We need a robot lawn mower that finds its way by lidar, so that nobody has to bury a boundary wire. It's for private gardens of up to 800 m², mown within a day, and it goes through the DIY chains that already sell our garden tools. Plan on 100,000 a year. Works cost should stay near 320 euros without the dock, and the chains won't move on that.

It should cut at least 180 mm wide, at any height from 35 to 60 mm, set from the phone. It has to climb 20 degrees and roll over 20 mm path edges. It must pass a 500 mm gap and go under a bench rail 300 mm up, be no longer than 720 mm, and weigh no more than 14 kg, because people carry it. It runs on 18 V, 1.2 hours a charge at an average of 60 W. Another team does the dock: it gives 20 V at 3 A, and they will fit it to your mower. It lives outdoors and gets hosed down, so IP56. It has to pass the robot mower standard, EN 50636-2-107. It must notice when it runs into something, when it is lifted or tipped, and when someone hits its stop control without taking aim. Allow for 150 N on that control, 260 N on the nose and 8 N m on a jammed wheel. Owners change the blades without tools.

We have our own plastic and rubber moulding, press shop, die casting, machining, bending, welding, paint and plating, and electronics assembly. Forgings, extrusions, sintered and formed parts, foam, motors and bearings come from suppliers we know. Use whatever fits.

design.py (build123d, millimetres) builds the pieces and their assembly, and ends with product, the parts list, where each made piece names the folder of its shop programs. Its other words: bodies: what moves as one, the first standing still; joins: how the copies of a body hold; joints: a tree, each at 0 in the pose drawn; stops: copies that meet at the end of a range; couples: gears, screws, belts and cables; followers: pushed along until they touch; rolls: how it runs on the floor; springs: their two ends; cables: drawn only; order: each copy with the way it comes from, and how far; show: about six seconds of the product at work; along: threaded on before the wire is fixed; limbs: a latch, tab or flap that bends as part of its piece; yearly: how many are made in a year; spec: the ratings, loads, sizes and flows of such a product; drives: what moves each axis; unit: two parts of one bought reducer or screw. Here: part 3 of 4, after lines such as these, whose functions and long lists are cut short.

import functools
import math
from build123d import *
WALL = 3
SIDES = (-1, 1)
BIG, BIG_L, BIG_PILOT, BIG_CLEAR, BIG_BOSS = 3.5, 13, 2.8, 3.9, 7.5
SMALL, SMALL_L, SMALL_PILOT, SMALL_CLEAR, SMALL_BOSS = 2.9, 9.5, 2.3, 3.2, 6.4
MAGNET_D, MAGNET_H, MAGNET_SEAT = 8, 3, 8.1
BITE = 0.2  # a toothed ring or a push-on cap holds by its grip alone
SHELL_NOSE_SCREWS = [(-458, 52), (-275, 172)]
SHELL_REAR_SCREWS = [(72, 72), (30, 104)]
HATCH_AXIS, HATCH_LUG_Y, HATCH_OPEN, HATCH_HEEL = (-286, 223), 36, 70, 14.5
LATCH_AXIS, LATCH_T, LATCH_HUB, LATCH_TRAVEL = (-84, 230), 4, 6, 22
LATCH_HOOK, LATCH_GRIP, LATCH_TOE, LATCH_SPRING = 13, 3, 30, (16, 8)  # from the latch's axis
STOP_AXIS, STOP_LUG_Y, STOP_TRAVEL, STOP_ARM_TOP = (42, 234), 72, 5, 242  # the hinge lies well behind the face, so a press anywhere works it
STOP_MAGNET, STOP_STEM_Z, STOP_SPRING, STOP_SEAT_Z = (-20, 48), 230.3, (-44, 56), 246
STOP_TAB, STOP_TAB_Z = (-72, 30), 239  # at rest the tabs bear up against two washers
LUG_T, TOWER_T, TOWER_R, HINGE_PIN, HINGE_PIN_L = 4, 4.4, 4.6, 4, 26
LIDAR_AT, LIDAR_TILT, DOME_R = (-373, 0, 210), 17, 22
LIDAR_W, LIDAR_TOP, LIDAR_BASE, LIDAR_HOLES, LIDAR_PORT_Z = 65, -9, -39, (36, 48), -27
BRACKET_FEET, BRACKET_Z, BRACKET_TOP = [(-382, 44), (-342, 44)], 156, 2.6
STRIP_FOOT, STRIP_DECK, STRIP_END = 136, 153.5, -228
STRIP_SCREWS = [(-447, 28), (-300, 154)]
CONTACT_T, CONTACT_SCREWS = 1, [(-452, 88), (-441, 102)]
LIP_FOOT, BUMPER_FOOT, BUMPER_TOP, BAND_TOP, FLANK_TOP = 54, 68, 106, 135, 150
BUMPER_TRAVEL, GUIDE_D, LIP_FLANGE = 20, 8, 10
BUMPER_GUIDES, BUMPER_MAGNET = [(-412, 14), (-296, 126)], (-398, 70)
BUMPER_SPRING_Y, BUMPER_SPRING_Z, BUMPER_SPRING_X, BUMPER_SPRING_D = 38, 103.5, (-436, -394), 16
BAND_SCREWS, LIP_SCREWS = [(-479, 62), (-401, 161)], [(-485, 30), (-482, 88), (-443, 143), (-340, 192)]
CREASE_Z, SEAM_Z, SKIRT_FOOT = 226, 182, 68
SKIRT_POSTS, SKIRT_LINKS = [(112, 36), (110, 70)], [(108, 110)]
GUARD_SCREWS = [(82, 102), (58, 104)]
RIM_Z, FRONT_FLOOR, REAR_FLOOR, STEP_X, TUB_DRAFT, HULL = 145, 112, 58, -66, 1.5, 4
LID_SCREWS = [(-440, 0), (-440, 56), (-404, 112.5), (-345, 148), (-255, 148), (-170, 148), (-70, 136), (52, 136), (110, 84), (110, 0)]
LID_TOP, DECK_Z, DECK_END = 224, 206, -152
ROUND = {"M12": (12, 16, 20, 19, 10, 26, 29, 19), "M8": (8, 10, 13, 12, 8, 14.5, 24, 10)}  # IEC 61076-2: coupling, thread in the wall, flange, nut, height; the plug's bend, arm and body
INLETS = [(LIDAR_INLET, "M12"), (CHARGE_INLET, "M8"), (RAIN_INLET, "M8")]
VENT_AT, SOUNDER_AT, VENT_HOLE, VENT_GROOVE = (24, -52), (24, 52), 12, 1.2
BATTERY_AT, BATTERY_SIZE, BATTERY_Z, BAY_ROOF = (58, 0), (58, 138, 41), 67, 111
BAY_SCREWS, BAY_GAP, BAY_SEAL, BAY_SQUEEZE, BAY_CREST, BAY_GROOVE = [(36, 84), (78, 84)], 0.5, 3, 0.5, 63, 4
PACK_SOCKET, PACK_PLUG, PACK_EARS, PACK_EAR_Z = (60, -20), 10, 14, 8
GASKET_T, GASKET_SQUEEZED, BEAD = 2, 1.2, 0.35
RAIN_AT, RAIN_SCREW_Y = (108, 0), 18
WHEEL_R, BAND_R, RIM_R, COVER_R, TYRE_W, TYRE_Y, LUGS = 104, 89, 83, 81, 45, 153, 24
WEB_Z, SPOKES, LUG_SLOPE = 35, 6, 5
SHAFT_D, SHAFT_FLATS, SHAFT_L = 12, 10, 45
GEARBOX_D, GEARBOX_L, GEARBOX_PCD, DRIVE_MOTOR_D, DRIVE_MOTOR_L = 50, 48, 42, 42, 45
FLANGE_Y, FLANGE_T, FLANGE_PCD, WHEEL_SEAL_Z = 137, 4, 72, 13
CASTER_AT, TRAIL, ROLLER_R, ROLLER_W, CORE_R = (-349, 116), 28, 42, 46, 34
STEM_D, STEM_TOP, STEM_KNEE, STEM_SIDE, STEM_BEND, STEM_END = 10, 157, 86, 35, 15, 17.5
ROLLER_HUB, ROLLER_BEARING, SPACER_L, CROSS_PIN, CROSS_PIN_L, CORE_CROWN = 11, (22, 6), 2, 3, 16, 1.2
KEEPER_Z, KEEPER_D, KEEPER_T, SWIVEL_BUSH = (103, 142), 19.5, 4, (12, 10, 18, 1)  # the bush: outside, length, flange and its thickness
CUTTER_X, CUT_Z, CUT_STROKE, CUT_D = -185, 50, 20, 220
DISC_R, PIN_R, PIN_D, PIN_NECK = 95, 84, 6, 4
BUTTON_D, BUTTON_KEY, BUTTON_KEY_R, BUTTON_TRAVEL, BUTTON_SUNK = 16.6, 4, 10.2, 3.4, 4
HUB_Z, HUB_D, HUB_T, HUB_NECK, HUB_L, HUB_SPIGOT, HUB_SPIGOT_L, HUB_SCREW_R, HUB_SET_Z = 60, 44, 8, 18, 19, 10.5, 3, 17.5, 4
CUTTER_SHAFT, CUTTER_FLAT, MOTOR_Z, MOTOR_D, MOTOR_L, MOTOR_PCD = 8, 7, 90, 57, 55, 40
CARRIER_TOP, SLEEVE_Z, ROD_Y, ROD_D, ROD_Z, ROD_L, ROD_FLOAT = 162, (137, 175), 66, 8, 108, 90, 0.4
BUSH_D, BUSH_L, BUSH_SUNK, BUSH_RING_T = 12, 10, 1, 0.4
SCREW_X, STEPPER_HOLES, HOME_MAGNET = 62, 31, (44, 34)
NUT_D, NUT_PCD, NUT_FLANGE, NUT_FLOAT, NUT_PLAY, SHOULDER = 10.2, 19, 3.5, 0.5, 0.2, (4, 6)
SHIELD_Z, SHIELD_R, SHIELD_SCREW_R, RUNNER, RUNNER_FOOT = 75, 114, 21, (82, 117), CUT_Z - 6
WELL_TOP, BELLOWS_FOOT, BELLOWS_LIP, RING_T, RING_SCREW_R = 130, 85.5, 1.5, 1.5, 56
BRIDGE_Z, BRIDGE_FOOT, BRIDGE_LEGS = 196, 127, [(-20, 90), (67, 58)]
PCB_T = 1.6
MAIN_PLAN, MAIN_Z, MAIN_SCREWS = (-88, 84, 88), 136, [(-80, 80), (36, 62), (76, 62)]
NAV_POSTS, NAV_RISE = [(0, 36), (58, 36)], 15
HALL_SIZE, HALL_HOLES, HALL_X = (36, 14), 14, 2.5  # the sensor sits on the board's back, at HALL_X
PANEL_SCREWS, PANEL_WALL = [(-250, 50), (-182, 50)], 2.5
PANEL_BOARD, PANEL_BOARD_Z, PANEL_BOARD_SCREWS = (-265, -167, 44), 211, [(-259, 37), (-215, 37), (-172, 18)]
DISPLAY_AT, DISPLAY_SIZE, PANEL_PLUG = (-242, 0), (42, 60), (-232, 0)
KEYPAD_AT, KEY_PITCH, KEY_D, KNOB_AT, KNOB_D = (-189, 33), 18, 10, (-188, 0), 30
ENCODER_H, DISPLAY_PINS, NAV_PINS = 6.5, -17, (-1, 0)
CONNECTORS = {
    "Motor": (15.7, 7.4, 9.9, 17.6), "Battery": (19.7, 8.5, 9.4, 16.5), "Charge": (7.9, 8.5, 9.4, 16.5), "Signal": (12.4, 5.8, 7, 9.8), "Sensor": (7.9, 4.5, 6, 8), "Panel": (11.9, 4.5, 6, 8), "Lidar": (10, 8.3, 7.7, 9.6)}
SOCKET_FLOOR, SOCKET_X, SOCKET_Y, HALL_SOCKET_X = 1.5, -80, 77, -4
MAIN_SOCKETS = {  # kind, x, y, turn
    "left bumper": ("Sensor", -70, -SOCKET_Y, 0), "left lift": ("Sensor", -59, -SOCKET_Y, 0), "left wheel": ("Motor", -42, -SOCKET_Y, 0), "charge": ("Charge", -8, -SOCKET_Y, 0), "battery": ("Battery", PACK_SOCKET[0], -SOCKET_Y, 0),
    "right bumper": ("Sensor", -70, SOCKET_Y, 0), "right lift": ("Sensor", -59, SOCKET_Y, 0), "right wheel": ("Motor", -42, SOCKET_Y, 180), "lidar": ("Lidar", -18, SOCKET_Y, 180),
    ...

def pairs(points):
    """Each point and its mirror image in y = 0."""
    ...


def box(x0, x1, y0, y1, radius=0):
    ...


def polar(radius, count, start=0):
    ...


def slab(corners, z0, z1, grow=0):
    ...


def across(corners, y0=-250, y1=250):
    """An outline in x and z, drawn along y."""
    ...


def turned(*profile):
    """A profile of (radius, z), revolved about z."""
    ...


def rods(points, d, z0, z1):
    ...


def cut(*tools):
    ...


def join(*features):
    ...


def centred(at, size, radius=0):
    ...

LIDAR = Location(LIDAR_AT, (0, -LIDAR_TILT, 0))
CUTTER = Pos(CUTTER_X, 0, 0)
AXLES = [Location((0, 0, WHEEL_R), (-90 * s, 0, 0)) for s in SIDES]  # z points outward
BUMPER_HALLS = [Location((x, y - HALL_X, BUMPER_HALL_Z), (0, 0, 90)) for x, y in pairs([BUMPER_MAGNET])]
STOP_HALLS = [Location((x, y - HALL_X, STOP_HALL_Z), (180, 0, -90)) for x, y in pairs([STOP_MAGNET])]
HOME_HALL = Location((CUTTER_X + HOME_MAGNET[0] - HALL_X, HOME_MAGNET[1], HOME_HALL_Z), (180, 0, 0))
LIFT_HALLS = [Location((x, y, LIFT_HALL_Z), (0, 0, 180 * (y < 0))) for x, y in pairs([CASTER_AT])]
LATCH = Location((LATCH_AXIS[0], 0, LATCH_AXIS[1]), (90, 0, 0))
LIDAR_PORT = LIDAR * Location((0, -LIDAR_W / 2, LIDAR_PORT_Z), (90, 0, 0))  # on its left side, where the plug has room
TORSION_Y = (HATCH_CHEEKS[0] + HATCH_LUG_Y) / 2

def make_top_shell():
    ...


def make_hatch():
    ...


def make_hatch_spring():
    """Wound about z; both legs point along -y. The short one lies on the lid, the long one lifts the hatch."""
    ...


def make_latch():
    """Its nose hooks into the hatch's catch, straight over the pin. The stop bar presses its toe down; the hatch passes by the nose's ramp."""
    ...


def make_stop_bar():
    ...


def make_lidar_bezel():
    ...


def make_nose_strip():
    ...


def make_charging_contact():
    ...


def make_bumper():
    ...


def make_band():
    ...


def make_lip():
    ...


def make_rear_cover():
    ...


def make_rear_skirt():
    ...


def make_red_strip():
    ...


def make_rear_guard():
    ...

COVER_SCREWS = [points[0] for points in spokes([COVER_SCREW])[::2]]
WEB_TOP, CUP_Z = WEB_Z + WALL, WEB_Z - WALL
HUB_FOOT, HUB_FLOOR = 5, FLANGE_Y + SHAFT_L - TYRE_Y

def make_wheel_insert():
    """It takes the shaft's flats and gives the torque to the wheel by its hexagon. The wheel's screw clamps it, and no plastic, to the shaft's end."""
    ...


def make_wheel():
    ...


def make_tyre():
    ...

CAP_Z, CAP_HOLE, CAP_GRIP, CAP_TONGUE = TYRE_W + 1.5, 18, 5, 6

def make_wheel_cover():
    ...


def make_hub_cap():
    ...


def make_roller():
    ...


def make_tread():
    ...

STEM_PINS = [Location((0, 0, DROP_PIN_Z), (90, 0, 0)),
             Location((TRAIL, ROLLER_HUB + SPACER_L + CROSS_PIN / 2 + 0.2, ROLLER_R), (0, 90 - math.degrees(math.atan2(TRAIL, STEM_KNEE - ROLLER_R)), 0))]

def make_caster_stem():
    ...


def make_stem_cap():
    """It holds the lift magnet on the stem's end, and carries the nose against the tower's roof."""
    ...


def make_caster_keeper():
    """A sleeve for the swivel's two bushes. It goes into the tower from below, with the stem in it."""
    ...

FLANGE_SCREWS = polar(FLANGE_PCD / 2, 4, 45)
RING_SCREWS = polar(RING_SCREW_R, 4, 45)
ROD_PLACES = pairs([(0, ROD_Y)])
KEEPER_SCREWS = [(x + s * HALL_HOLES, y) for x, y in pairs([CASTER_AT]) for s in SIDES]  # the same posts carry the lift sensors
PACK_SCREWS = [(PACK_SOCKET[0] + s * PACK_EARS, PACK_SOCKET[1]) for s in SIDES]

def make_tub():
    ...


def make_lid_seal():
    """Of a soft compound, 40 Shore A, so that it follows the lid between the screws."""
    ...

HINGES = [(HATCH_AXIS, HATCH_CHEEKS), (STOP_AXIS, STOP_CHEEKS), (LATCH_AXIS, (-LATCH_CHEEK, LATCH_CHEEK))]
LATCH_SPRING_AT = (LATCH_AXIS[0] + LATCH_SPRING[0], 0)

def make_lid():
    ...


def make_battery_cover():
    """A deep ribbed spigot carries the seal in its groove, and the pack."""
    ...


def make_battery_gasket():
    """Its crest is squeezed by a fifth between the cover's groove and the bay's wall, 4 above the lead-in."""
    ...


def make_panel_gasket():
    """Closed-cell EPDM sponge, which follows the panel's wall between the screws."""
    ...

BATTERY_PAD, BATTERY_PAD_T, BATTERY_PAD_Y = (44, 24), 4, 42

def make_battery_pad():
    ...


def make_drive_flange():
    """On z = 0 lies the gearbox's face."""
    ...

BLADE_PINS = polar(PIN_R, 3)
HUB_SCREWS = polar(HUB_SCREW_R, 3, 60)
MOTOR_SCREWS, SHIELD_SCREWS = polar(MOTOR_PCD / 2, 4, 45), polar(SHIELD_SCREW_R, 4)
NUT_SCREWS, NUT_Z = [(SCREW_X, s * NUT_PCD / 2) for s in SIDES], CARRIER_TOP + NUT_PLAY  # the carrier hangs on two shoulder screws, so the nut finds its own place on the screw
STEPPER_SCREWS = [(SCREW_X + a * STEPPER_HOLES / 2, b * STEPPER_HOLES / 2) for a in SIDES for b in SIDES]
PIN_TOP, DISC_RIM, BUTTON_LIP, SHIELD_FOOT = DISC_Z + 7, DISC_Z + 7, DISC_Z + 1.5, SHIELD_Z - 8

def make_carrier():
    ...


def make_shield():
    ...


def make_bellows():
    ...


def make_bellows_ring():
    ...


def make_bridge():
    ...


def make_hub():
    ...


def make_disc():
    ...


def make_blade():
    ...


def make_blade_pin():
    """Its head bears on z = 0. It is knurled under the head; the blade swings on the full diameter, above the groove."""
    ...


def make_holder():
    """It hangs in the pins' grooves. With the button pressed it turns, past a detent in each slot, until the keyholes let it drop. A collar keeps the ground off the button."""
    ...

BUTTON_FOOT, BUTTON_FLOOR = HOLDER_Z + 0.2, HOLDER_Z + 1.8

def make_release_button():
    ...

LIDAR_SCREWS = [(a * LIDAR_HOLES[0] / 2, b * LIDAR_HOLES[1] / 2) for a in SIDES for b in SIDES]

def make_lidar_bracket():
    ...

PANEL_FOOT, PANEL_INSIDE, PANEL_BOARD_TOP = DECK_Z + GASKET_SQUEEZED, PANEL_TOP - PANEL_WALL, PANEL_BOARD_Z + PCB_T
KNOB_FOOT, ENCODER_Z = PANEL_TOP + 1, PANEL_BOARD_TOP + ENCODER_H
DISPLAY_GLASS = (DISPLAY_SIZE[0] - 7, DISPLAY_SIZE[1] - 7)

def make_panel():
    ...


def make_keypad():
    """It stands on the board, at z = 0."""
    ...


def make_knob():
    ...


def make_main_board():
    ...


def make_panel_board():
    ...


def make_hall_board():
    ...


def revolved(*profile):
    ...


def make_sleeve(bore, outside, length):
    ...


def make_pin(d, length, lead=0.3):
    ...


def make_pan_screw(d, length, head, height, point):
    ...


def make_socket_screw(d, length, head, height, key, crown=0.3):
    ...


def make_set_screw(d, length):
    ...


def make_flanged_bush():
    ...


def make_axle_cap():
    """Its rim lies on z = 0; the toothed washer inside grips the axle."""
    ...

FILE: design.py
def make_shoulder_screw():
    d, length = SHOULDER
    with BuildPart() as screw:
        join(turned((0, -7), (1.2, -7), (1.5, -6.7), (1.5, 0), (d / 2, 0), (d / 2, length), (3.5, length), (3.5, length + 3), (0, length + 3)))
        with BuildSketch(Plane.XY.offset(length + 3)):
            RegularPolygon(1, 6, major_radius=False)
        extrude(amount=-1.5, mode=Mode.SUBTRACT)
    return screw.part


def make_standoff():
    with BuildPart() as standoff:
        with BuildSketch():
            RegularPolygon(2.75, 6, major_radius=False)
            Circle(1.5, mode=Mode.SUBTRACT)
        extrude(amount=NAV_RISE)
    return standoff.part


def make_o_ring(bore, cord):
    with BuildPart() as ring:
        Torus((bore + cord) / 2, cord / 2)
    return ring.part


def make_lip_seal(d):
    r = d / 2
    return revolved((10.6, 0), (11, 0.7), (11, 6.3), (10.6, 7), (9.6, 7), (9.6, 2), (r + 2.1, 2), (r + 2.3, 6.4), (r + 1.6, 6.6), (r, 5), (r + 1.4, 2), (r + 1.5, 0))


ROUND_TAIL, ROUND_MOUTH = 5, 1.5


def make_round_socket(size):
    """It comes from inside; its flange seals on z = 0 by a captive O-ring."""
    d, thread, flange, _, height, *_ = ROUND[size]
    return revolved((0, -ROUND_TAIL), (thread / 2 - 1, -ROUND_TAIL), (thread / 2 - 1, -2.5), (flange / 2, -2.5), (flange / 2, 0), (thread / 2, 0), (thread / 2, height), (d / 2, height), (d / 2, ROUND_MOUTH), (0, ROUND_MOUTH))


def make_round_nut(size):
    _, thread, _, flats, *_ = ROUND[size]
    with BuildPart() as nut:
        with BuildSketch():
            RegularPolygon(flats / 2, 6, major_radius=False)
            Circle(thread / 2, mode=Mode.SUBTRACT)
        extrude(amount=2.5)
    return nut.part


def make_round_plug(size):
    """Angled; it stands as its socket does, and the lead leaves along +x."""
    d, *_, height, bend, arm, body = ROUND[size]
    z = ROUND_MOUTH + bend
    with BuildPart() as plug:
        join(turned((0, ROUND_MOUTH), (d / 2, ROUND_MOUTH), (d / 2, height + 0.3), (body / 2, height + 0.3), (body / 2, z + body / 2, 2), (0, z + body / 2)))
        join(Solid.make_cone(body / 2 - 1, body / 4 + 1, arm, Plane((0, 0, z), z_dir=(1, 0, 0))))
    return plug.part


def socket_pocket(length, width):
    """The way of the plug, with a key on one side."""
    x, y = length / 2 - 0.7, width / 2 - 0.7
    return [(-x, -y, 0), (x, -y, 0), (x, y - 0.8, 0), (x - 0.8, y, 0), (-x, y, 0)]


def make_socket(length, width, height, mated):
    with BuildPart() as socket:
        Box(length, width, height, align=(Align.CENTER, Align.CENTER, Align.MIN))
        cut(slab(socket_pocket(length, width), SOCKET_FLOOR, height))
    return socket.part


def make_plug(length, width, height, mated):
    with BuildPart() as plug:
        join(slab(socket_pocket(length, width), SOCKET_FLOOR, height, 0.015), slab(centred((0, 0), (length, width)), height, mated))
    return plug.part

def make_snap_in(d, height):
    """A vent or a sounder, with a groove for its O-ring."""
    r = VENT_HOLE / 2
    return revolved((0, height), (d / 2 - 0.5, height), (d / 2, 0), (r + 2, 0), (r + 2, VENT_GROOVE), (r, VENT_GROOVE), (r, -WALL), (r + 0.4, -WALL), (r - 0.6, -WALL - 2.5), (r - 1.5, -WALL - 2.5), (r - 1.5, 2), (0, 2))


def make_ring_terminal():
    with BuildPart() as terminal:
        with BuildSketch():
            Circle(2.8)
            with Locations((4, 0)):
                Rectangle(8, 3)
            Circle(SMALL_CLEAR / 2, mode=Mode.SUBTRACT)
        extrude(amount=0.8)
        with Locations((11, 0, 2)):
            Box(10, 4, 4)
    return terminal.part


def make_gearbox():
    with BuildPart() as gearbox:
        join(turned((SHAFT_D / 2 + 0.05, 2), (12, 2), (12, 2.9), (13.95, 2.9), (13.95, 0), (GEARBOX_D / 2, 0), (GEARBOX_D / 2, 1 - GEARBOX_L), (GEARBOX_D / 2 - 1, -GEARBOX_L), (0, -GEARBOX_L), (0, -14), (SHAFT_D / 2 + 0.05, -14)))
        cut(rods(polar(GEARBOX_PCD / 2, 4), 4, -9, 0))
    return gearbox.part


def make_drive_motor():
    r, end = DRIVE_MOTOR_D / 2, -GEARBOX_L - DRIVE_MOTOR_L
    return revolved((0, -GEARBOX_L), (r, -GEARBOX_L), (r, end + 9), (r - 1, end + 9), (r - 1, end, 2), (0, end))


def make_wheel_shaft():
    with BuildPart() as shaft:
        join(turned((0, -13.9), (SHAFT_D / 2, -13.9), (SHAFT_D / 2, SHAFT_L - 0.6), (SHAFT_D / 2 - 0.6, SHAFT_L), (3, SHAFT_L), (3, SHAFT_L - 15), (0, SHAFT_L - 15)))
        start = TYRE_Y + HUB_FOOT - FLANGE_Y - 0.2  # the flats run out in ramps, for the seal's lip
        cut([across([(s * (SHAFT_D / 2 + 0.1), start - 1.8, 0), (s * SHAFT_FLATS / 2, start, 0), (s * SHAFT_FLATS / 2, SHAFT_L, 0), (s * (SHAFT_D / 2 + 0.1), SHAFT_L, 0)]) for s in SIDES])
    return shaft.part


def make_cutter_motor():
    """Its face lies on z = 0 and the shaft points down."""
    r = MOTOR_D / 2
    with BuildPart() as motor:
        join(turned((CUTTER_SHAFT / 2 + 0.05, -2), (11, -2), (11, 0), (r - 0.5, 0), (r, 0.5), (r, 10), (r - 0.6, 10), (r - 0.6, MOTOR_L - 12), (r, MOTOR_L - 12), (r, MOTOR_L, 3), (0, MOTOR_L), (0, 40), (CUTTER_SHAFT / 2 + 0.05, 40)))
        cut(rods(MOTOR_SCREWS, 4, 0, 8))
    return motor.part


def make_cutter_shaft():
    """The set screw sits in a short flat, whose ends keep the hub from sliding off; they are ramps, for the seal's lip."""
    end, screw = HUB_Z - HUB_SPIGOT_L + 1 - MOTOR_Z, HUB_Z + HUB_SET_Z - MOTOR_Z
    with BuildPart() as shaft:
        join(turned((0, end), (CUTTER_SHAFT / 2 - 0.5, end), (CUTTER_SHAFT / 2, end + 0.5), (CUTTER_SHAFT / 2, 39.9), (0, 39.9)))
        flat = CUTTER_FLAT - CUTTER_SHAFT / 2
        cut(across([(flat, screw - 2.3, 0), (flat + 2, screw - 5.8, 0), (flat + 2, screw + 5.8, 0), (flat, screw + 2.3, 0)]))
    return shaft.part


def make_stepper():
    """NEMA 17. Its face lies on z = 0 and the screw points down."""
    with BuildPart() as stepper:
        Box(42, 42, 20, align=(Align.CENTER, Align.CENTER, Align.MIN))
        chamfer(stepper.edges().filter_by(Axis.Z), 4)
        join(rods([(0, 0)], 22, -2, 0))
        cut(rods([(0, 0)], 8.1, -2, 12), rods([(x - SCREW_X, y) for x, y in STEPPER_SCREWS], 3, 0, 4.5))
    return stepper.part


def make_lead_screw():
    return revolved((0, -70), (3.4, -70), (4, -69.4), (4, 11.9), (0, 11.9))


def make_lead_nut():
    with BuildPart() as nut:
        join(turned((4, -11.5), (NUT_D / 2, -11.5), (NUT_D / 2, 0), (13, 0), (13, NUT_FLANGE), (4, NUT_FLANGE)))
        cut(rods(polar(NUT_PCD / 2, 2, 90), 3, 0, NUT_FLANGE))
    return nut.part


def make_lidar():
    d, thread, _, _, height, *_ = ROUND["M12"]
    port = LIDAR.inverse() * LIDAR_PORT
    with BuildPart() as lidar:
        join(slab(centred((0, 0), (LIDAR_W, LIDAR_W), 7), LIDAR_BASE, LIDAR_TOP), rods([(0, 0)], 2 * DOME_R, LIDAR_TOP, 0), rods([(0, 0)], thread, -1, height)[0].moved(port))
        cut(rods(LIDAR_SCREWS, 3, LIDAR_BASE, LIDAR_BASE + 7), rods([(0, 0)], d, ROUND_MOUTH, height)[0].moved(port))
        cut([slab(box(s * (LIDAR_W / 2 - 3), s * LIDAR_W, y - 1.5, y + 1.5), LIDAR_BASE + 5, LIDAR_TOP) for y in range(-21, 22, 7) for s in SIDES])
    return lidar.part


def make_lidar_dome():
    with BuildPart() as window:
        Sphere(DOME_R, arc_size1=0, align=(Align.CENTER, Align.CENTER, Align.MIN))
    return window.part


def make_battery():
    with BuildPart() as pack:
        Box(*BATTERY_SIZE, align=(Align.CENTER, Align.CENTER, Align.MIN))
        fillet(pack.edges().filter_by(Axis.Y), 2)
        join(rods([(PACK_SOCKET[0] - BATTERY_AT[0], PACK_SOCKET[1])], PACK_PLUG, BATTERY_SIZE[2], BATTERY_SIZE[2] + 14))  # its plug
    return pack.part


def make_pack_socket():
    """It stands on the bay's roof; the pack plugs itself in from below."""
    with BuildPart() as socket:
        join(rods([(0, 0)], 16, 0, 14), slab(centred((0, 0), (2 * PACK_EARS + 8, 8), 3), PACK_EAR_Z, PACK_EAR_Z + WALL))
        cut(turned((0, 0), (PACK_PLUG / 2 + 1, 0), (PACK_PLUG / 2 + 0.05, 1.5), (PACK_PLUG / 2 + 0.05, 9), (0, 9)), rods([(s * PACK_EARS, 0) for s in SIDES], SMALL_CLEAR, PACK_EAR_Z, 14))
    return socket.part


def make_navigation_module():
    (x0, y), (x1, _) = NAV_POSTS
    with BuildPart() as module:
        join(slab(box(x0 - 5, x1 + 5, -y - 5, y + 5, 3), 0, PCB_T), slab(box(x0 + 5, x1 - 5, -y + 6, y - 6), PCB_T, 7), [slab(box(x0 + 5, x1 - 5, v - 0.7, v + 0.7), 7, 19) for v in range(-28, 29, 7)])
        join(slab(centred(NAV_PINS, (5, 15.3)), -NAV_RISE, 0))  # stacking header
        cut(rods(pairs(NAV_POSTS), SMALL_CLEAR, 0, PCB_T))
    return module.part


def make_display():
    with BuildPart() as display:
        join(slab(centred((0, 0), DISPLAY_SIZE), -5, 0), slab(centred((0, 0), DISPLAY_GLASS, 2), 0, PANEL_WALL), slab(centred((DISPLAY_PINS, 0), (2.5, 18)), PANEL_BOARD_TOP - PANEL_INSIDE, -5))
    return display.part


def make_encoder():
    with BuildPart() as encoder:
        Box(12, 13.2, ENCODER_H, align=(Align.CENTER, Align.CENTER, Align.MAX))
        join(rods([(0, 0)], 7, 0, 5))
        cut(rods([(0, 0)], 5.1, -3, 5))
    return encoder.part


def make_encoder_shaft():
    with BuildPart() as shaft:
        join(turned((0, -2.9), (2.5, -2.9), (2.5, 5.1), (3, 5.1), (3, 15), (0, 15)))
        cut(slab(box(1.5, 4, -4, 4), 8, 15))
    return shaft.part


def make_rain_probe():
    holes = [(0, s * RAIN_SCREW_Y) for s in SIDES]
    with BuildPart() as probe:
        join(slab(centred((0, 0), (12, 44), 3), 0, 2.5), slab(centred((0, 0), (12, 26), 2), 2.5, 5), rods([(0, -6), (0, 6)], 5, 5, 7))
        cut(rods(holes, SMALL_CLEAR, 0, 2.5))
    return probe.part


# Where the copies stand

def down(points, z, frame=Pos()):
    """Screws that are driven downward; their heads bear at z."""
    return [frame * Pos(p[0], p[1], z) for p in points]


def up(points, z, frame=Pos()):
    return [frame * Location((p[0], p[1], z), (180, 0, 0)) for p in points]


WHEELS = [axle * Pos(0, 0, TYRE_Y) for axle in AXLES]
DRIVES = [axle * Pos(0, 0, FLANGE_Y) for axle in AXLES]
CASTERS = [Pos(x, y, 0) for x, y in pairs([CASTER_AT])]
ROLLERS = [caster * Location((TRAIL, 0, ROLLER_R), (-90, 0, 0)) for caster in CASTERS]
CONTACTS = [Location((0, 0, STRIP_DECK + CONTACT_T), (180, 0, 0)), Pos(0, 0, STRIP_DECK)]
HALLS = [*BUMPER_HALLS, *STOP_HALLS, HOME_HALL, *LIFT_HALLS]
BLADES = [CUTTER * Rot(0, 0, 120 * k) * Pos(PIN_R, 0, CUT_Z) for k in range(3)]
TERMINAL_T, WAVE_WASHER_T, GUIDE_WASHER_T, WHEEL_WASHER_T, SEAL_WASHER_T = 0.8, 0.5, 1.2, 1.6, 1
GUIDE_END = BUMPER_TOP - WALL - 0.2
NAV_Z = MAIN_Z + PCB_T + NAV_RISE
# Springs: wire, outside, active coils, free and fitted length
BUMPER_COIL = (1.8, BUMPER_SPRING_D, 8, 44, BUMPER_SPRING_X[1] - BUMPER_SPRING_X[0])  # the pair takes 1.9 J and ends at 176 N; with the wheels braking, that stops the mower from 0.6 m/s
STOP_COIL = (0.7, 8.8, 8, 28, STOP_SEAT_Z - LID_TOP)
LATCH_COIL = (0.5, 7, 5, 19, LATCH_AXIS[1] + LATCH_SPRING[1] - LID_TOP)
BUTTON_COIL = (1, 13, 3, 19, HUB_Z - BUTTON_FLOOR)

PLACES = {
    "Housing screw": {
        "lid": down(pairs(LID_SCREWS), RIM_Z + WALL), "strip": down(pairs(STRIP_SCREWS), STRIP_DECK), "nose": up(pairs(SHELL_NOSE_SCREWS), STRIP_DECK - WALL),
        "skirt": down(pairs(SKIRT_POSTS), SEAM_Z), "guard": up(pairs(GUARD_SCREWS), REAR_FLOOR - WALL), "battery": up(pairs(BAY_SCREWS), REAR_FLOOR - WALL),
        "left caster": up(KEEPER_SCREWS[:2], FRONT_FLOOR - KEEPER_T), "right caster": up(KEEPER_SCREWS[2:], FRONT_FLOOR - KEEPER_T),
        "left": down(FLANGE_SCREWS, FLANGE_T, DRIVES[0]), "right": down(FLANGE_SCREWS, FLANGE_T, DRIVES[1]),
        "bridge": down(pairs(BRIDGE_LEGS), BRIDGE_FOOT + WALL, CUTTER), "guides": up(pairs(BUMPER_GUIDES), GUIDE_END - GUIDE_WASHER_T), "tabs": down(pairs([STOP_TAB]), STOP_TAB_Z + GUIDE_WASHER_T)},
    "Small screw": {
        "contacts": down(pairs(CONTACT_SCREWS[:1]), STRIP_DECK + CONTACT_T) + down(pairs(CONTACT_SCREWS[1:]), STRIP_DECK + CONTACT_T + TERMINAL_T + WAVE_WASHER_T),
        "shell": up(pairs(SHELL_REAR_SCREWS), CREASE_Z), "links": up(pairs(SKIRT_LINKS), SEAM_Z - WALL), "band": up(pairs(BAND_SCREWS), BUMPER_TOP - WALL), "lip": up(pairs(LIP_SCREWS), BUMPER_FOOT - WALL),
        "rain": down(pairs([(RAIN_AT[0], RAIN_SCREW_Y)]), SEAM_Z + 2.5), "left": up(COVER_SCREWS, CUP_Z - WALL, WHEELS[0]), "right": up(COVER_SCREWS, CUP_Z - WALL, WHEELS[1]),
        **{name: [hall * Pos(s * HALL_HOLES, 0, PCB_T) for hall in halls for s in SIDES] for name, halls in (("bumper", BUMPER_HALLS), ("stop", STOP_HALLS), ("home", [HOME_HALL]), ("lift", LIFT_HALLS))},
        "main": down(pairs(MAIN_SCREWS), MAIN_Z + PCB_T), "ring": down(RING_SCREWS, WELL_TOP + BELLOWS_LIP + RING_T, CUTTER),
        "pack": down(PACK_SCREWS, BAY_ROOF + PACK_EAR_Z + 2 * WALL),
        "shield": up(SHIELD_SCREWS, SHIELD_Z, CUTTER), "bracket": down(pairs(BRACKET_FEET), BRACKET_Z + WALL), "panel": up(pairs(PANEL_SCREWS), DECK_Z - WALL), "board": up(pairs(PANEL_BOARD_SCREWS), PANEL_BOARD_Z)},
    "Sealing washer": {**{side: down(polar(GEARBOX_PCD / 2, 4), FLANGE_T, drive) for side, drive in zip(("left", "right"), DRIVES)}, "motor": up(MOTOR_SCREWS, MOTOR_Z - WALL, CUTTER)},
    "Screw M4": {side: down(polar(GEARBOX_PCD / 2, 4), FLANGE_T + SEAL_WASHER_T, drive) for side, drive in zip(("left", "right"), DRIVES)},
    "Cutter screw": {"motor": up(MOTOR_SCREWS, MOTOR_Z - WALL - SEAL_WASHER_T, CUTTER), "disc": up(HUB_SCREWS, HUB_Z - WALL, CUTTER)},
    "Screw M3": {"stepper": up(STEPPER_SCREWS, BRIDGE_Z, CUTTER), "under": up(pairs(NAV_POSTS), MAIN_Z), "over": down(pairs(NAV_POSTS), NAV_Z + PCB_T)},
    "Magnet": {
        "bumper": down(pairs([BUMPER_MAGNET]), BUMPER_TOP + 4 - MAGNET_H), "stop": down(pairs([STOP_MAGNET]), STOP_STEM_Z + 0.2), "home": down([HOME_MAGNET], CARRIER_TOP + 1 - MAGNET_H, CUTTER),
        **{f"{side} caster": [caster * Pos(0, 0, STEM_TOP)] for side, caster in zip(("left", "right"), CASTERS)}},
}
# For each caster: the lower and the upper one, or the roller's inner and outer one
SWIVEL_BUSHES = [p for c in CASTERS for p in (*up([(0, 0)], KEEPER_Z[0], c), *down([(0, 0)], KEEPER_Z[1], c))]
CASTER_BEARINGS = [r * Pos(0, 0, z) for r in ROLLERS for z in (ROLLER_HUB - ROLLER_BEARING[1], -ROLLER_HUB)]
CASTER_SPACERS = [r * Pos(0, 0, z) for r in ROLLERS for z in (ROLLER_HUB, -ROLLER_HUB - SPACER_L)]
SLEEVE_L = 2 * (ROLLER_HUB - ROLLER_BEARING[1])
AXLE_CAPS = [roller * Location((0, 0, -ROLLER_HUB - SPACER_L), (180, 0, 0)) for roller in ROLLERS]
BUSH_ENDS = down(ROD_PLACES, SLEEVE_Z[0] + BUSH_SUNK, CUTTER) + up(ROD_PLACES, SLEEVE_Z[1] - BUSH_SUNK, CUTTER)
HATCH_SPRINGS = [Location((HATCH_AXIS[0], s * TORSION_Y, HATCH_AXIS[1]), (-90, 0, 90)) for s in SIDES]
HINGE_PINS = [Location((x, s * (outer + TOWER_T / 2), z), (90 * s, 0, 0)) for (x, z), (_, outer) in HINGES for s in SIDES][:-1]
INLET_PLACES = [Location(at, (0, 0, turn)) for (at, _), turn in zip(INLETS, (-85, 180, 0))]

SOCKETS = {name: Location((x, y, MAIN_Z + PCB_T), (0, 0, turn)) for name, (_, x, y, turn) in MAIN_SOCKETS.items()}
PANEL_SOCKET = Location((*PANEL_PLUG, PANEL_BOARD_Z), (180, 0, 90))
HALL_SOCKETS = [hall * Location((HALL_SOCKET_X, 0, PCB_T + CONNECTORS["Sensor"][1] / 2), (90, 0, 0)) for hall in HALLS]
TERMINALS = [Location((x, y, STRIP_DECK + CONTACT_T), (0, 0, -math.copysign(60, y))) for x, y in pairs(CONTACT_SCREWS[1:])]


def sockets(kind):
    return [SOCKETS[name] for name, socket in MAIN_SOCKETS.items() if socket[0] == kind]


def placed(piece, shape):
    return [place * shape for group in PLACES[piece].values() for place in group]


def named(piece, *groups):
    """The copies of a fastener that belong to these groups."""
    owners = [name for name, group in PLACES[piece].items() for _ in group]
    return [f"{piece}-{k + 1}" for k, owner in enumerate(owners) if owner in groups]


def copies(piece, *numbers):
    return [f"{piece}-{n}" for n in numbers]


def make_spring(wire, outside, coils, free, fitted):
    return make_sleeve(outside - 2 * wire, outside, fitted)


if __name__ == "__main__":
    def each(places, shape):
        return [place * shape for place in places]

    assembly = Compound(children=[
        Pos() * make_tub(),  # Tub-1
        Pos() * make_lid_seal(),  # Lid seal-1
        Pos() * make_lid(),  # Lid-1
        Pos() * make_top_shell(),  # Top shell-1
        Pos() * make_hatch(),  # Hatch-1
        Pos() * make_stop_bar(),  # Stop bar-1
        *each(HINGE_PINS, make_pin(HINGE_PIN, HINGE_PIN_L, 0.5)),  # Hinge pin
        *each(HATCH_SPRINGS, make_hatch_spring()),  # Hatch spring
        LATCH * make_latch(),  # Latch-1
        Pos(*LATCH_SPRING_AT, LID_TOP) * make_spring(*LATCH_COIL),  # Latch spring-1
        *each(down(pairs([STOP_SPRING]), LID_TOP), make_spring(*STOP_COIL)),  # Stop spring
        LIDAR * make_lidar_bezel(),  # Lidar bezel-1
        LIDAR * make_lidar(),  # Lidar-1
        LIDAR * make_lidar_dome(),  # Lidar dome-1
        Pos() * make_lidar_bracket(),  # Lidar bracket-1
        *each(up(LIDAR_SCREWS, LIDAR_BASE - BRACKET_TOP, LIDAR), make_pan_screw(3, 8, 5.6, 2.4, 0.4)),  # Lidar screw
        Pos() * make_nose_strip(),  # Nose strip-1
        *each(CONTACTS, make_charging_contact()),  # Charging contact
        *each(TERMINALS, make_ring_terminal()),  # Ring terminal
        *each([t * Pos(0, 0, TERMINAL_T) for t in TERMINALS], make_sleeve(3.2, 7, WAVE_WASHER_T)),  # Wave washer
        Pos() * make_bumper(),  # Bumper-1
        Pos() * make_band(),  # Band-1
        Pos() * make_lip(),  # Lip-1
        *each([Location((BUMPER_SPRING_X[0], s * BUMPER_SPRING_Y, BUMPER_SPRING_Z), (0, 90, 0)) for s in SIDES], make_spring(*BUMPER_COIL)),  # Bumper spring
        *each(up(pairs(BUMPER_GUIDES), GUIDE_END) + down(pairs([STOP_TAB]), STOP_TAB_Z), make_sleeve(4.3, 16, GUIDE_WASHER_T)),  # Guide washer
        Pos() * make_rear_cover(),  # Rear cover-1
        Pos() * make_rear_skirt(),  # Rear skirt-1
        Pos() * make_red_strip(),  # Red strip-1
        Pos() * make_rear_guard(),  # Rear guard-1
        Pos(*RAIN_AT, SEAM_Z) * make_rain_probe(),  # Rain probe-1
        *each(DRIVES, make_drive_flange()),  # Drive flange
        *each(DRIVES, make_gearbox()),  # Wheel gearbox
        *each(DRIVES, make_drive_motor()),  # Wheel motor
        *each(DRIVES, make_wheel_shaft()),  # Wheel shaft
        *each([d * Pos(0, 0, 3) for d in DRIVES], make_sleeve(17.7, 28, 8)),  # Wheel bearing outer
        *each([d * Pos(0, 0, 3) for d in DRIVES], make_sleeve(SHAFT_D, 17.1, 8)),  # Wheel bearing inner
        *each([d * Pos(0, 0, WHEEL_SEAL_Z) for d in DRIVES], make_lip_seal(SHAFT_D)),  # Wheel seal
        *each([d * Pos(0, 0, 0.75) for d in DRIVES], make_o_ring(53, 2)),  # Flange O-ring
        *each(WHEELS, make_wheel()),  # Wheel
        *each(WHEELS, make_wheel_insert()),  # Wheel insert
        *each(WHEELS, make_tyre()),  # Tyre
        *each(WHEELS, make_wheel_cover()),  # Wheel cover
        *each([w * Pos(0, 0, CAP_Z) for w in WHEELS], make_hub_cap()),  # Hub cap
        *each([w * Pos(0, 0, WEB_Z) for w in WHEELS], make_sleeve(6.4, 12, WHEEL_WASHER_T)),  # Wheel washer
        *each([w * Pos(0, 0, WEB_Z + WHEEL_WASHER_T) for w in WHEELS], make_socket_screw(6, 20, 10.5, 3.3, 4, 2.4)),  # Wheel screw
        *each(CASTERS, make_caster_stem()),  # Caster stem
        *each(ROLLERS, make_roller()),  # Roller
        *each(ROLLERS, make_tread()),  # Tread
        *each(CASTER_BEARINGS, make_sleeve(14.4, *ROLLER_BEARING)),  # Caster bearing outer
        *each(CASTER_BEARINGS, make_sleeve(STEM_D, 13.8, ROLLER_BEARING[1])),  # Caster bearing inner
        *each(CASTER_SPACERS, make_sleeve(STEM_D + 0.1, 13.5, SPACER_L)),  # Caster spacer
        *each([r * Pos(0, 0, -SLEEVE_L / 2) for r in ROLLERS], make_sleeve(STEM_D + 0.1, 13.5, SLEEVE_L)),  # Roller sleeve
        *each(AXLE_CAPS, make_axle_cap()),  # Axle cap
        *each(CASTERS, make_caster_keeper()),  # Caster keeper
        *each(SWIVEL_BUSHES, make_flanged_bush()),  # Swivel bush
        *each(CASTERS, make_stem_cap()),  # Stem cap
        *each([c * p * Pos(0, 0, -CROSS_PIN_L / 2) for c in CASTERS for p in STEM_PINS], make_sleeve(1.8, CROSS_PIN, CROSS_PIN_L)),  # Cross pin
        CUTTER * make_carrier(),  # Carrier-1
        CUTTER * make_shield(),  # Shield-1
        CUTTER * make_bellows(),  # Bellows-1
        CUTTER * Pos(0, 0, WELL_TOP + BELLOWS_LIP) * make_bellows_ring(),  # Bellows ring-1
        CUTTER * make_bridge(),  # Bridge-1
        *each(down(ROD_PLACES, ROD_Z, CUTTER), make_pin(ROD_D, ROD_L, 0.8)),  # Guide rod
        *each(BUSH_ENDS, make_sleeve(ROD_D + 0.05, BUSH_D, BUSH_L)),  # Guide bush
        *each([end * Pos(0, 0, -BUSH_RING_T) for end in BUSH_ENDS], make_sleeve(9, BUSH_D + BITE, BUSH_RING_T)),  # Bush ring
        CUTTER * Pos(SCREW_X, 0, BRIDGE_Z + WALL) * make_stepper(),  # Height motor-1
        CUTTER * Pos(SCREW_X, 0, BRIDGE_Z + WALL) * make_lead_screw(),  # Lead screw-1
        CUTTER * Pos(SCREW_X, 0, NUT_Z) * make_lead_nut(),  # Lead nut-1
        *each(up(NUT_SCREWS, NUT_Z, CUTTER), make_shoulder_screw()),  # Shoulder screw
        CUTTER * Pos(0, 0, MOTOR_Z) * make_cutter_motor(),  # Cutter motor-1
        CUTTER * Pos(0, 0, MOTOR_Z) * make_cutter_shaft(),  # Cutter shaft-1
        CUTTER * Location((0, 0, MOTOR_Z - WALL), (180, 0, 0)) * make_lip_seal(CUTTER_SHAFT),  # Cutter seal-1
        CUTTER * Pos(0, 0, HUB_Z) * make_hub(),  # Hub-1
        CUTTER * Location((CUTTER_FLAT - CUTTER_SHAFT / 2 + 16, 0, HUB_Z + HUB_SET_Z), (0, 90, 0)) * make_set_screw(4, 16),  # Set screw-1
        CUTTER * make_disc(),  # Disc-1
        *each(down(BLADE_PINS, PIN_TOP, CUTTER), make_blade_pin()),  # Blade pin
        *each(BLADES, make_blade()),  # Blade
        CUTTER * make_holder(),  # Blade holder-1
        CUTTER * make_release_button(),  # Release button-1
        CUTTER * Pos(0, 0, BUTTON_FLOOR) * make_spring(*BUTTON_COIL),  # Button spring-1
        Pos(*BATTERY_AT, BATTERY_Z) * make_battery(),  # Battery-1
        *each(down(pairs([(BATTERY_AT[0], BATTERY_PAD_Y)]), BAY_ROOF - BATTERY_PAD_T), make_battery_pad()),  # Battery pad
        Pos(*PACK_SOCKET, BAY_ROOF + WALL) * make_pack_socket(),  # Pack socket-1
        Pos() * make_battery_gasket(),  # Battery gasket-1
        Pos() * make_battery_cover(),  # Battery cover-1
        Pos(0, 0, MAIN_Z) * make_main_board(),  # Main board-1
        *each(down(pairs(NAV_POSTS), MAIN_Z + PCB_T), make_standoff()),  # Standoff
        Pos(0, 0, NAV_Z) * make_navigation_module(),  # Navigation module-1
        *each(HALLS, make_hall_board()),  # Hall board
        Pos() * make_panel(),  # Panel-1
        Pos(0, 0, DECK_Z) * make_panel_gasket(),  # Panel gasket-1
        Pos(0, 0, PANEL_BOARD_Z) * make_panel_board(),  # Panel board-1
        Pos(*DISPLAY_AT, PANEL_INSIDE) * make_display(),  # Display-1
        *each(down(pairs([KEYPAD_AT]), PANEL_BOARD_TOP), make_keypad()),  # Keypad
        Pos(*KNOB_AT, ENCODER_Z) * make_encoder(),  # Encoder-1
        Pos(*KNOB_AT, ENCODER_Z + GASKET_SQUEEZED / 2) * make_o_ring(7, 1.5),  # Encoder O-ring-1
        Pos(*KNOB_AT, ENCODER_Z) * make_encoder_shaft(),  # Encoder shaft-1
        Pos(*KNOB_AT, KNOB_FOOT) * make_knob(),  # Knob-1
        INLET_PLACES[0] * make_round_socket("M12"),  # Round socket-1
        INLET_PLACES[0] * Pos(0, 0, WALL) * make_round_nut("M12"),  # Round nut-1
        *each([INLET_PLACES[0], LIDAR_PORT], make_round_plug("M12")),  # Round plug
        *each(INLET_PLACES[1:], make_round_socket("M8")),  # Small round socket
        *each([place * Pos(0, 0, WALL) for place in INLET_PLACES[1:]], make_round_nut("M8")),  # Small round nut
        *each(INLET_PLACES[1:], make_round_plug("M8")),  # Small round plug
        *each(sockets("Motor"), make_socket(*CONNECTORS["Motor"])),  # Motor socket
        *each(sockets("Motor"), make_plug(*CONNECTORS["Motor"])),  # Motor plug
        *each(sockets("Battery"), make_socket(*CONNECTORS["Battery"])),  # Battery socket
        *each(sockets("Battery"), make_plug(*CONNECTORS["Battery"])),  # Battery plug
        *each(sockets("Charge"), make_socket(*CONNECTORS["Charge"])),  # Charge socket
        *each(sockets("Charge"), make_plug(*CONNECTORS["Charge"])),  # Charge plug
        *each(sockets("Signal"), make_socket(*CONNECTORS["Signal"])),  # Signal socket
        *each(sockets("Signal"), make_plug(*CONNECTORS["Signal"])),  # Signal plug
        *each(sockets("Panel") + [PANEL_SOCKET], make_socket(*CONNECTORS["Panel"])),  # Panel socket
        *each(sockets("Panel") + [PANEL_SOCKET], make_plug(*CONNECTORS["Panel"])),  # Panel plug
        *each(sockets("Lidar"), make_socket(*CONNECTORS["Lidar"])),  # Lidar socket
        *each(sockets("Lidar"), make_plug(*CONNECTORS["Lidar"])),  # Lidar plug
        *each(sockets("Sensor"), make_socket(*CONNECTORS["Sensor"])),  # Sensor socket
        *each(HALL_SOCKETS, make_socket(*CONNECTORS["Sensor"])),  # Side socket
        *each(sockets("Sensor") + HALL_SOCKETS, make_plug(*CONNECTORS["Sensor"])),  # Sensor plug
        Pos(*VENT_AT, LID_TOP) * make_snap_in(17, 5),  # Vent-1
        Pos(*SOUNDER_AT, LID_TOP) * make_snap_in(23, 9),  # Sounder-1

        *each(down([VENT_AT, SOUNDER_AT], LID_TOP + VENT_GROOVE / 2), make_o_ring(VENT_HOLE, 1.5)),  # Vent O-ring
        *placed("Magnet", make_pin(MAGNET_D, MAGNET_H, 0.2)),  # Magnet
        *placed("Housing screw", make_pan_screw(BIG, BIG_L, 6.6, 2.9, 2.8)),  # Housing screw
        *placed("Small screw", make_pan_screw(SMALL, SMALL_L, 5.5, 2.4, 2.3)),  # Small screw
        *placed("Screw M4", make_socket_screw(4, 12, 7, 4, 3)),  # Screw M4
        *placed("Cutter screw", make_socket_screw(4, 10, 7, 4, 3)),  # Cutter screw
        *placed("Sealing washer", make_sleeve(4.5, 7, SEAL_WASHER_T)),  # Sealing washer
        *placed("Screw M3", make_pan_screw(3, 6, 5.6, 2.4, 0.4)),  # Screw M3
    ])


# The product

GREY, DARK, BLACK, WHITE = "#b4b7bb paint", "#3c3d41 plastic", "#1c1c1e plastic", "#ece8dc plastic"
MADE = {
    "Tub": ("PP-GF30", BLACK), "Lid": ("PP-GF30", BLACK), "Lid seal": ("rubber EPDM", "black rubber"), "Top shell": ("PC-ABS", GREY), "Hatch": ("PC", "#141416 plastic"),
    "Stop bar": ("ASA", "#ea2a3c plastic"), "Lidar bezel": ("ABS", "chrome"), "Lidar bracket": ("aluminium A380", "aluminium"), "Nose strip": ("ASA", "#262628 plastic"),
    "Charging contact": ("brass C260", "nickel"), "Bumper": ("PC-ABS", GREY), "Band": ("ASA", "#34353a plastic"), "Lip": ("PP", "#2a2a2d plastic"),
    "Rear cover": ("ASA", DARK), "Rear skirt": ("ASA", DARK), "Red strip": ("PC", "#a3202e plastic"), "Rear guard": ("PP", "#303134 plastic"),
    "Drive flange": ("PA6-GF30", BLACK), "Wheel": ("PP-GF30", "#303134 plastic"), "Tyre": ("TPE", "#2c2c2f plastic"), "Wheel cover": ("ASA", DARK), "Hub cap": ("PP", "#303134 plastic"),
    "Wheel insert": ("sintered stainless steel", "stainless steel"), "Caster stem": ("stainless steel 420", "stainless steel"), "Caster keeper": ("PA6-GF30", BLACK), "Stem cap": ("acetal (POM)", WHITE), "Roller": ("PP", BLACK), "Tread": ("TPE", BLACK),
    "Carrier": ("PA6-GF30", DARK), "Shield": ("PP-GF30", BLACK), "Bellows": ("rubber EPDM", "black rubber"), "Bellows ring": ("stainless steel 304", "stainless steel"), "Bridge": ("PP-GF30", DARK),
    "Hub": ("aluminium 6061-T6", "aluminium"), "Disc": ("PA6-GF30", BLACK), "Blade pin": ("stainless steel 420", "stainless steel"), "Blade": ("stainless steel 420", "stainless steel"),
    "Blade holder": ("acetal (POM)", DARK), "Release button": ("acetal (POM)", "#ea2a3c plastic"),
    "Battery cover": ("PP-GF30", BLACK), "Battery gasket": ("rubber EPDM", "black rubber"), "Battery pad": ("foam", "black foam"),
    "Main board": ("FR4", "green"), "Panel board": ("FR4", "green"), "Hall board": ("FR4", "green"),
    "Panel": ("PC", BLACK), "Panel gasket": ("foam", "black foam"), "Keypad": ("silicone", "#8a8d92 plastic"), "Knob": ("ABS", "#8a8d92 plastic"),
    "Bumper spring": ("stainless steel 304", "stainless steel"), "Stop spring": ("stainless steel 304", "stainless steel"), "Button spring": ("stainless steel 304", "stainless steel"),
    "Latch": ("acetal (POM)", DARK), "Latch spring": ("stainless steel 304", "stainless steel"), "Hatch spring": ("stainless spring steel 301", "stainless steel"),
}
STAINLESS = {  # A2; every machine screw has a locking patch
    "Housing screw": "TAPPING 3.5x13", "Small screw": "TAPPING 2.9x9.5", "Screw M4": "ISO4762 M4x12", "Cutter screw": "ISO4762 M4x10", "Screw M3": "ISO7045 M3x6", "Lidar screw": "ISO7045 M3x8",
    "Wheel screw": "ISO7380 M6x20", "Wheel washer": "ISO7089 M6", "Wave washer": "DIN137 M3", "Set screw": "ISO4026 M4x16",
}
STANDARD = {
    "Magnet": "MAGNET 8x3",  # each that is sensed turns to its sensor the pole that raises the output
    "Flange O-ring": "ORING 53x2", "Vent O-ring": "ORING 12x1.5", "Encoder O-ring": "ORING 7x1.5", "Wheel bearing outer": "BEARING 6001", "Wheel bearing inner": "BEARING 6001",
    "Caster bearing outer": "BEARING 6900", "Caster bearing inner": "BEARING 6900",
}


def unit(name, material, finish, grams, *threads):
    return {"bought": name, "material": material, "finish": finish, "grams": grams, **({"threads": list(threads)} if threads else {})}


def tapped(points, d, pitch, z0, z1, male=False):
    return [{"male": male, "d": d, "pitch": pitch, "from": [x, y, z0], "to": [x, y, z1]} for x, y in points]


WHEEL_DRIVE = "brushless planetary gear motor 50 mm, 18 V 30 W, 56:1, 60 rpm, 4 N m, Hall sensors"
CUTTER_DRIVE = "brushless motor 57 mm, 18 V 60 W, 2200 rpm, 0.26 N m, Hall sensors, sealed ball bearings"
HEIGHT_DRIVE = "lead screw stepper motor 17 x 20, 1 A, 0.13 N m, Tr8 x 2, 70 long"
LIDAR_UNIT = "3D lidar 360 x 59 degrees, 70 m, 9 to 27 V 6.5 W, IP67"
ENCODER = "sealed rotary encoder 12 x 13 with push switch, 24 detents, flatted shaft 6 x 15"
AXIS = [(0, 0)]
BOUGHT = {
    "Wheel gearbox": unit(WHEEL_DRIVE, "steel and aluminium", "steel", 470, *tapped(polar(GEARBOX_PCD / 2, 4), 4, 0.7, 0, -9)),
    "Wheel motor": unit(WHEEL_DRIVE, "steel", "black paint", 320),
    "Wheel shaft": unit(WHEEL_DRIVE, "stainless steel 420", "ground steel", 50, *tapped(AXIS, 6, 1, SHAFT_L, SHAFT_L - 15)),
    "Cutter motor": unit(CUTTER_DRIVE, "aluminium and steel", "aluminium", 580, *tapped(MOTOR_SCREWS, 4, 0.7, 0, 8)),
    "Cutter shaft": unit(CUTTER_DRIVE, "stainless steel 420", "ground steel", 28),
    "Height motor": unit(HEIGHT_DRIVE, "aluminium and steel", "black paint", 140, *tapped([(x - SCREW_X, y) for x, y in STEPPER_SCREWS], 3, 0.5, 0, 4.5)),
    "Lead screw": unit(HEIGHT_DRIVE, "stainless steel 304", "rolled steel", 28, *tapped(AXIS, 8, 2, -3, -70, True)),
    "Lead nut": unit(HEIGHT_DRIVE, "brass", "brass", 16, *tapped(AXIS, 8, 2, -11.5, NUT_FLANGE), *tapped(polar(NUT_PCD / 2, 2, 90), 3, 0.5, 0, NUT_FLANGE)),
    "Lidar": unit(LIDAR_UNIT, "aluminium", "black paint", 245, *tapped(LIDAR_SCREWS, 3, 0.5, LIDAR_BASE, LIDAR_BASE + 7)),
    "Lidar dome": unit(LIDAR_UNIT, "PC", "#16283a plastic", 20),
    "Battery": unit("lithium-ion battery pack 18 V 4 Ah, 5S2P, with protection board, balancer, thermistor and plug", "ABS", "#2a4f8f plastic", 680),
    "Pack socket": unit("blind-mate socket for the pack, 3 poles, 20 A, with lead", "PA6", BLACK, 6),
    "Navigation module": unit("compute module 5 V 6 W with heat sink, Wi-Fi, Bluetooth and inertial unit", "aluminium", "aluminium", 85),
    "Display": unit("TFT display module 2.2 inch, 3.3 V, SPI, with cover glass", "glass", "#0c1420 plastic", 25),
    "Encoder": unit(ENCODER, "zinc steel", "zinc steel", 4.5), "Encoder shaft": unit(ENCODER, "aluminium", "aluminium", 1),
    "Rain probe": unit("rain probe with two stainless electrodes, 3.3 V, potted", "PBT-GF30", BLACK, 6),
    "Vent": unit("snap-in membrane vent for a 12 mm hole, IP67", "PA6", BLACK, 1.5),
    "Sounder": unit("snap-in piezo sounder for a 12 mm hole, 3.3 V, 85 dB, IP67, with lead", "PA6", BLACK, 4),
    **{f"{name} {part}": unit(f"circular connector {size} A, {pins} pins, 30 V, {amps} A, IP67, {what}", material, finish, grams * share, *threads)
       for name, size, pins, amps, pitch, share in (("Round", "M12", 8, 2, 1.5, 1), ("Small round", "M8", 4, 3, 0.75, 0.35))
       for part, what, material, finish, grams, threads in (
           ("socket", "panel socket, rear mount, with O-ring seal and potted lead", "brass", "nickel", 18, tapped(AXIS, ROUND[size][1], pitch, 0, ROUND[size][4], True)),
           ("nut", "panel nut", "brass", "nickel", 2.4, tapped(AXIS, ROUND[size][1], pitch, 0, 2.5)), ("plug", "angled plug, moulded on its lead", "TPU", BLACK, 16, []))},
    **{f"{kind} {part}": unit(f"{series}, keyed, {ways} ways, {amps} A, {what}", "PA6", finish, grams)
       for kind, series, ways, amps, finish, grams in (("Motor", "Micro-Fit 3.0", 8, 8, BLACK, 1.3), ("Battery", "JST VH", 5, 10, WHITE, 1.7), ("Charge", "JST VH", 2, 10, WHITE, 0.8), ("Signal", "JST XH", 4, 3, WHITE, 0.4), ("Sensor", "JST PH", 3, 2, WHITE, 0.2),
                                                     ("Panel", "JST PH", 5, 2, WHITE, 0.3), ("Lidar", "JST PUD", 8, 3, WHITE, 0.6))
       for part, what in (("socket", "upright header"), ("plug", "crimp housing"))},
    "Side socket": unit("JST PH, keyed, 3 ways, 2 A, side-entry header", "PA6", WHITE, 0.2),
    "Wheel seal": unit("rotary shaft seal 12 x 22 x 7, type A, nbr, stainless spring", "rubber", "black rubber", 4.1),  # all three turn their lip to the water, and go on back first over a sleeve
    "Cutter seal": unit("rotary shaft seal 8 x 22 x 7, type A, nbr, stainless spring", "rubber", "black rubber", 4.5),
    "Guide bush": unit("sintered bronze bush 8 x 12 x 10", "sintered bronze", "bronze", 4.2),
    "Bush ring": unit("push-in toothed retaining ring for a 12 mm bore", "stainless spring steel 301", "stainless steel", 0.1),
    "Guide rod": unit("precision shaft 8 h6 x 90, hardened and ground", "stainless steel 420", "ground steel", 35),
    "Hinge pin": unit("grooved pin ISO 8741 4 x 26, grooved at its outer end, stainless", "stainless steel 304", "stainless steel", 2.5),
    "Sealing washer": unit("bonded seal M4, 4.5 x 7 x 1, stainless and nitrile", "stainless steel 304", "stainless steel", 0.15),
    "Axle cap": unit("push-on axle cap 10 mm, domed, stainless steel with a black cover", "stainless steel 304", BLACK, 2.2),
    "Guide washer": unit("large or penny washer M4, 16 x 1.2, stainless steel", "stainless steel 304", "stainless steel", 1.8),
    "Caster spacer": unit("bearing spacer 10 x 13.5 x 2, stainless steel", "stainless steel 304", "stainless steel", 1),
    "Roller sleeve": unit("bearing spacer 10 x 13.5 x 10, stainless steel", "stainless steel 304", "stainless steel", 5),
    "Swivel bush": unit("flanged plain bush for a 10 shaft, 10.3 x 12 x 10, flange 18, plastic", "PA6", DARK, 0.7),
    "Shoulder screw": unit("shoulder screw 4 x 6, M3, with a locking patch", "alloy steel 42CrMo4", "blackened steel", 1.8, *tapped(AXIS, 3, 0.5, 0, -7, True)),
    "Cross pin": unit("slotted spring pin ISO 8752 3 x 16, stainless", "stainless spring steel 301", "stainless steel", 0.6),
    "Standoff": unit("brass board pillar, 15 long, tapped M3 right through", "brass", "brass", 2.5, *tapped(AXIS, 3, 0.5, 0, NAV_RISE)),
    "Ring terminal": unit("crimped eyelet lug with a 3.2 hole, for 1 mm2 wire, 10 A", "copper", "tin", 0.6),
}
pieces = {name: {"folder": name.lower().replace(" ", "_"), "material": material, "finish": finish} for name, (material, finish) in MADE.items()}
pieces |= {name: {"bought": size, "material": "stainless steel 304", "finish": "stainless steel"} for name, size in STAINLESS.items()}
pieces |= {name: {"bought": size} for name, size in STANDARD.items()} | BOUGHT
pieces["Hub"]["threads"] = [*tapped(HUB_SCREWS, 4, 0.7, 0, HUB_T), {"male": False, "d": 4, "pitch": 0.7, "from": [HUB_D / 2, 0, HUB_SET_Z], "to": [CUTTER_SHAFT / 2, 0, HUB_SET_Z]}]

X, Y, Z = [1, 0, 0], [0, 1, 0], [0, 0, 1]
BELOW = [0, 0, -1]


def put(names, way=Z, travel=40, **more):
    return {"put": [names] if isinstance(names, str) else names, "from": way, "travel": travel, **more}


def first(name):
    return {"put": [name]}


def group(name, steps, way=Z, travel=120):
    return [{"group": name, "steps": steps}, put("@" + name, way, travel)]


def hinge(name, on, at, axis, **more):
    return {"name": name, "type": "hinge", "on": on, "moves": name, "at": list(at), "axis": axis, **more}


def bearing(n):
    return [f"Caster bearing outer-{n}", f"Caster bearing inner-{n}"]


def big(*groups):
    return named("Housing screw", *groups)


def small(*groups):
    return named("Small screw", *groups)


def way_of(place, z=1):
    return [round(v, 4) for v in (place * Pos(0, 0, z)).position - place.position]


ROUND_PARTS = [[f"{name} {part}-{n}" for part in ("socket", "nut", "plug")] for name, n in (("Round", 1), ("Small round", 1), ("Small round", 2))]
ON_MAIN = [(f"{kind} socket-{n + 1}", f"{kind} plug-{n + 1}", "Main board-1") for kind in CONNECTORS for n in range(len(sockets(kind)))]
ON_HALLS = [(f"Side socket-{n}", f"Sensor plug-{len(sockets('Sensor')) + n}", f"Hall board-{n}") for n in range(1, len(HALLS) + 1)]
CONNECTIONS = [*ON_MAIN, *ON_HALLS, ("Panel socket-2", "Panel plug-2", "Panel board-1")]


def hall_board(n, way, travel=40):
    socket, plug, pcb = ON_HALLS[n - 1]
    return group(f"hall board {n}", [first(pcb), put(socket, way), put(plug, way_of(HALL_SOCKETS[n - 1]), 10)], way, travel)


bodies = {
    "chassis": ["Tub-1"],
    "height": ["Carrier-1", "Shield-1", "Cutter motor-1", "Cutter seal-1", "Lead nut-1", *copies("Shoulder screw", 1, 2), *copies("Guide bush", 1, 2, 3, 4), *copies("Bush ring", 1, 2, 3, 4),
               *named("Sealing washer", "motor"), *named("Magnet", "home"), *named("Cutter screw", "motor"), *small("shield")],
    "lead screw": ["Lead screw-1"],
    "disc": ["Cutter shaft-1", "Hub-1", "Set screw-1", "Disc-1", "Blade holder-1", "Button spring-1", *copies("Blade pin", 1, 2, 3), *named("Cutter screw", "disc")],
    "button": ["Release button-1"],
    **{f"blade {n}": [f"Blade-{n}"] for n in (1, 2, 3)},
    "bumper": ["Bumper-1", "Band-1", "Lip-1", *named("Magnet", "bumper"), *small("band", "lip")],
    "hatch": ["Hatch-1"],
    "latch": ["Latch-1"],
    "stop bar": ["Stop bar-1", *named("Magnet", "stop")],
    "knob": ["Knob-1", "Encoder shaft-1"],
}
joints = [
    {"name": "height", "type": "slide", "on": "chassis", "moves": "height", "at": [CUTTER_X, 0, CARRIER_TOP], "axis": Z, "range": [-CUT_STROKE, CUT_STROKE]},
    hinge("lead screw", "chassis", (CUTTER_X + SCREW_X, 0, BRIDGE_Z), Z),
    hinge("disc", "height", (CUTTER_X, 0, MOTOR_Z), Z),
    *[hinge(f"blade {k + 1}", "disc", place.position, Z) for k, place in enumerate(BLADES)],
    {"name": "button", "type": "slide", "on": "disc", "moves": "button", "at": [CUTTER_X, 0, BUTTON_LIP], "axis": Z, "range": [0, BUTTON_TRAVEL]},
    {"name": "bumper", "type": "slide", "on": "chassis", "moves": "bumper", "at": [BUMPER_GUIDES[0][0], 0, BUMPER_TOP], "axis": X, "range": [0, BUMPER_TRAVEL]},
    hinge("hatch", "chassis", (HATCH_AXIS[0], 0, HATCH_AXIS[1]), [0, -1, 0], range=[0, HATCH_OPEN], after={"stop bar": STOP_TRAVEL}, holds_by=["Latch-1", "Hatch-1"]),
    hinge("latch", "chassis", LATCH.position, Y, range=[0, LATCH_TRAVEL]),
    hinge("stop bar", "chassis", (STOP_AXIS[0], 0, STOP_AXIS[1]), [0, -1, 0], range=[0, STOP_TRAVEL]),
    hinge("knob", "chassis", (*KNOB_AT, ENCODER_Z), Z, holds_by=["Encoder-1", "Encoder shaft-1"]),
]
joins = [
    ["Lidar bezel-1", "Top shell-1", "glue"], ["Red strip-1", "Rear skirt-1", "glue"],
    ["Display-1", "Panel-1", "glue"], ["Display-1", "Panel board-1", "solder"], ["Encoder-1", "Panel board-1", "solder"], ["Knob-1", "Encoder shaft-1", "press"],
    ["Cutter seal-1", "Carrier-1", "press"], *[[fitting, "Lid-1", "snap"] for fitting in ("Vent-1", "Sounder-1")],
    *[[plug, socket, "press"] for socket, _, plug in ROUND_PARTS], ["Round plug-2", "Lidar-1", "press"],  # each is held by its screw ring
    *[[f"Battery pad-{n}", "Battery-1", "glue"] for n in (1, 2)],  # self-adhesive foam
    *[pair for socket, plug, on in CONNECTIONS for pair in ([socket, on, "solder"], [plug, socket, "press"])],  # each plug is latched in its socket
    *[[f"Hinge pin-{n}", "Lid-1", "press"] for n in range(1, 6)], *[[f"{piece}-{n}", "Carrier-1", "press"] for piece in ("Guide bush", "Bush ring") for n in range(1, 5)],
    *[[f"Blade pin-{n}", "Disc-1", "press"] for n in (1, 2, 3)], *[["Blade holder-1", f"Blade pin-{n}", "snap"] for n in (1, 2, 3)],
    *[[magnet, seat, "glue"] for place, seat in (("bumper", "Bumper-1"), ("stop", "Stop bar-1"), ("home", "Carrier-1")) for magnet in named("Magnet", place)],
]
drives = [
    {"joint": "disc", "by": ["Cutter motor-1", "Cutter shaft-1"], "rated": 0.26, "peak": 0.5, "speed": 13200},
    {"joint": "height", "by": ["Height motor-1", "Lead screw-1"], "rated": 60, "peak": 100, "speed": 4},
]
caster_stops, caster_steps, drive_steps, wheel_steps = [], [], [], []
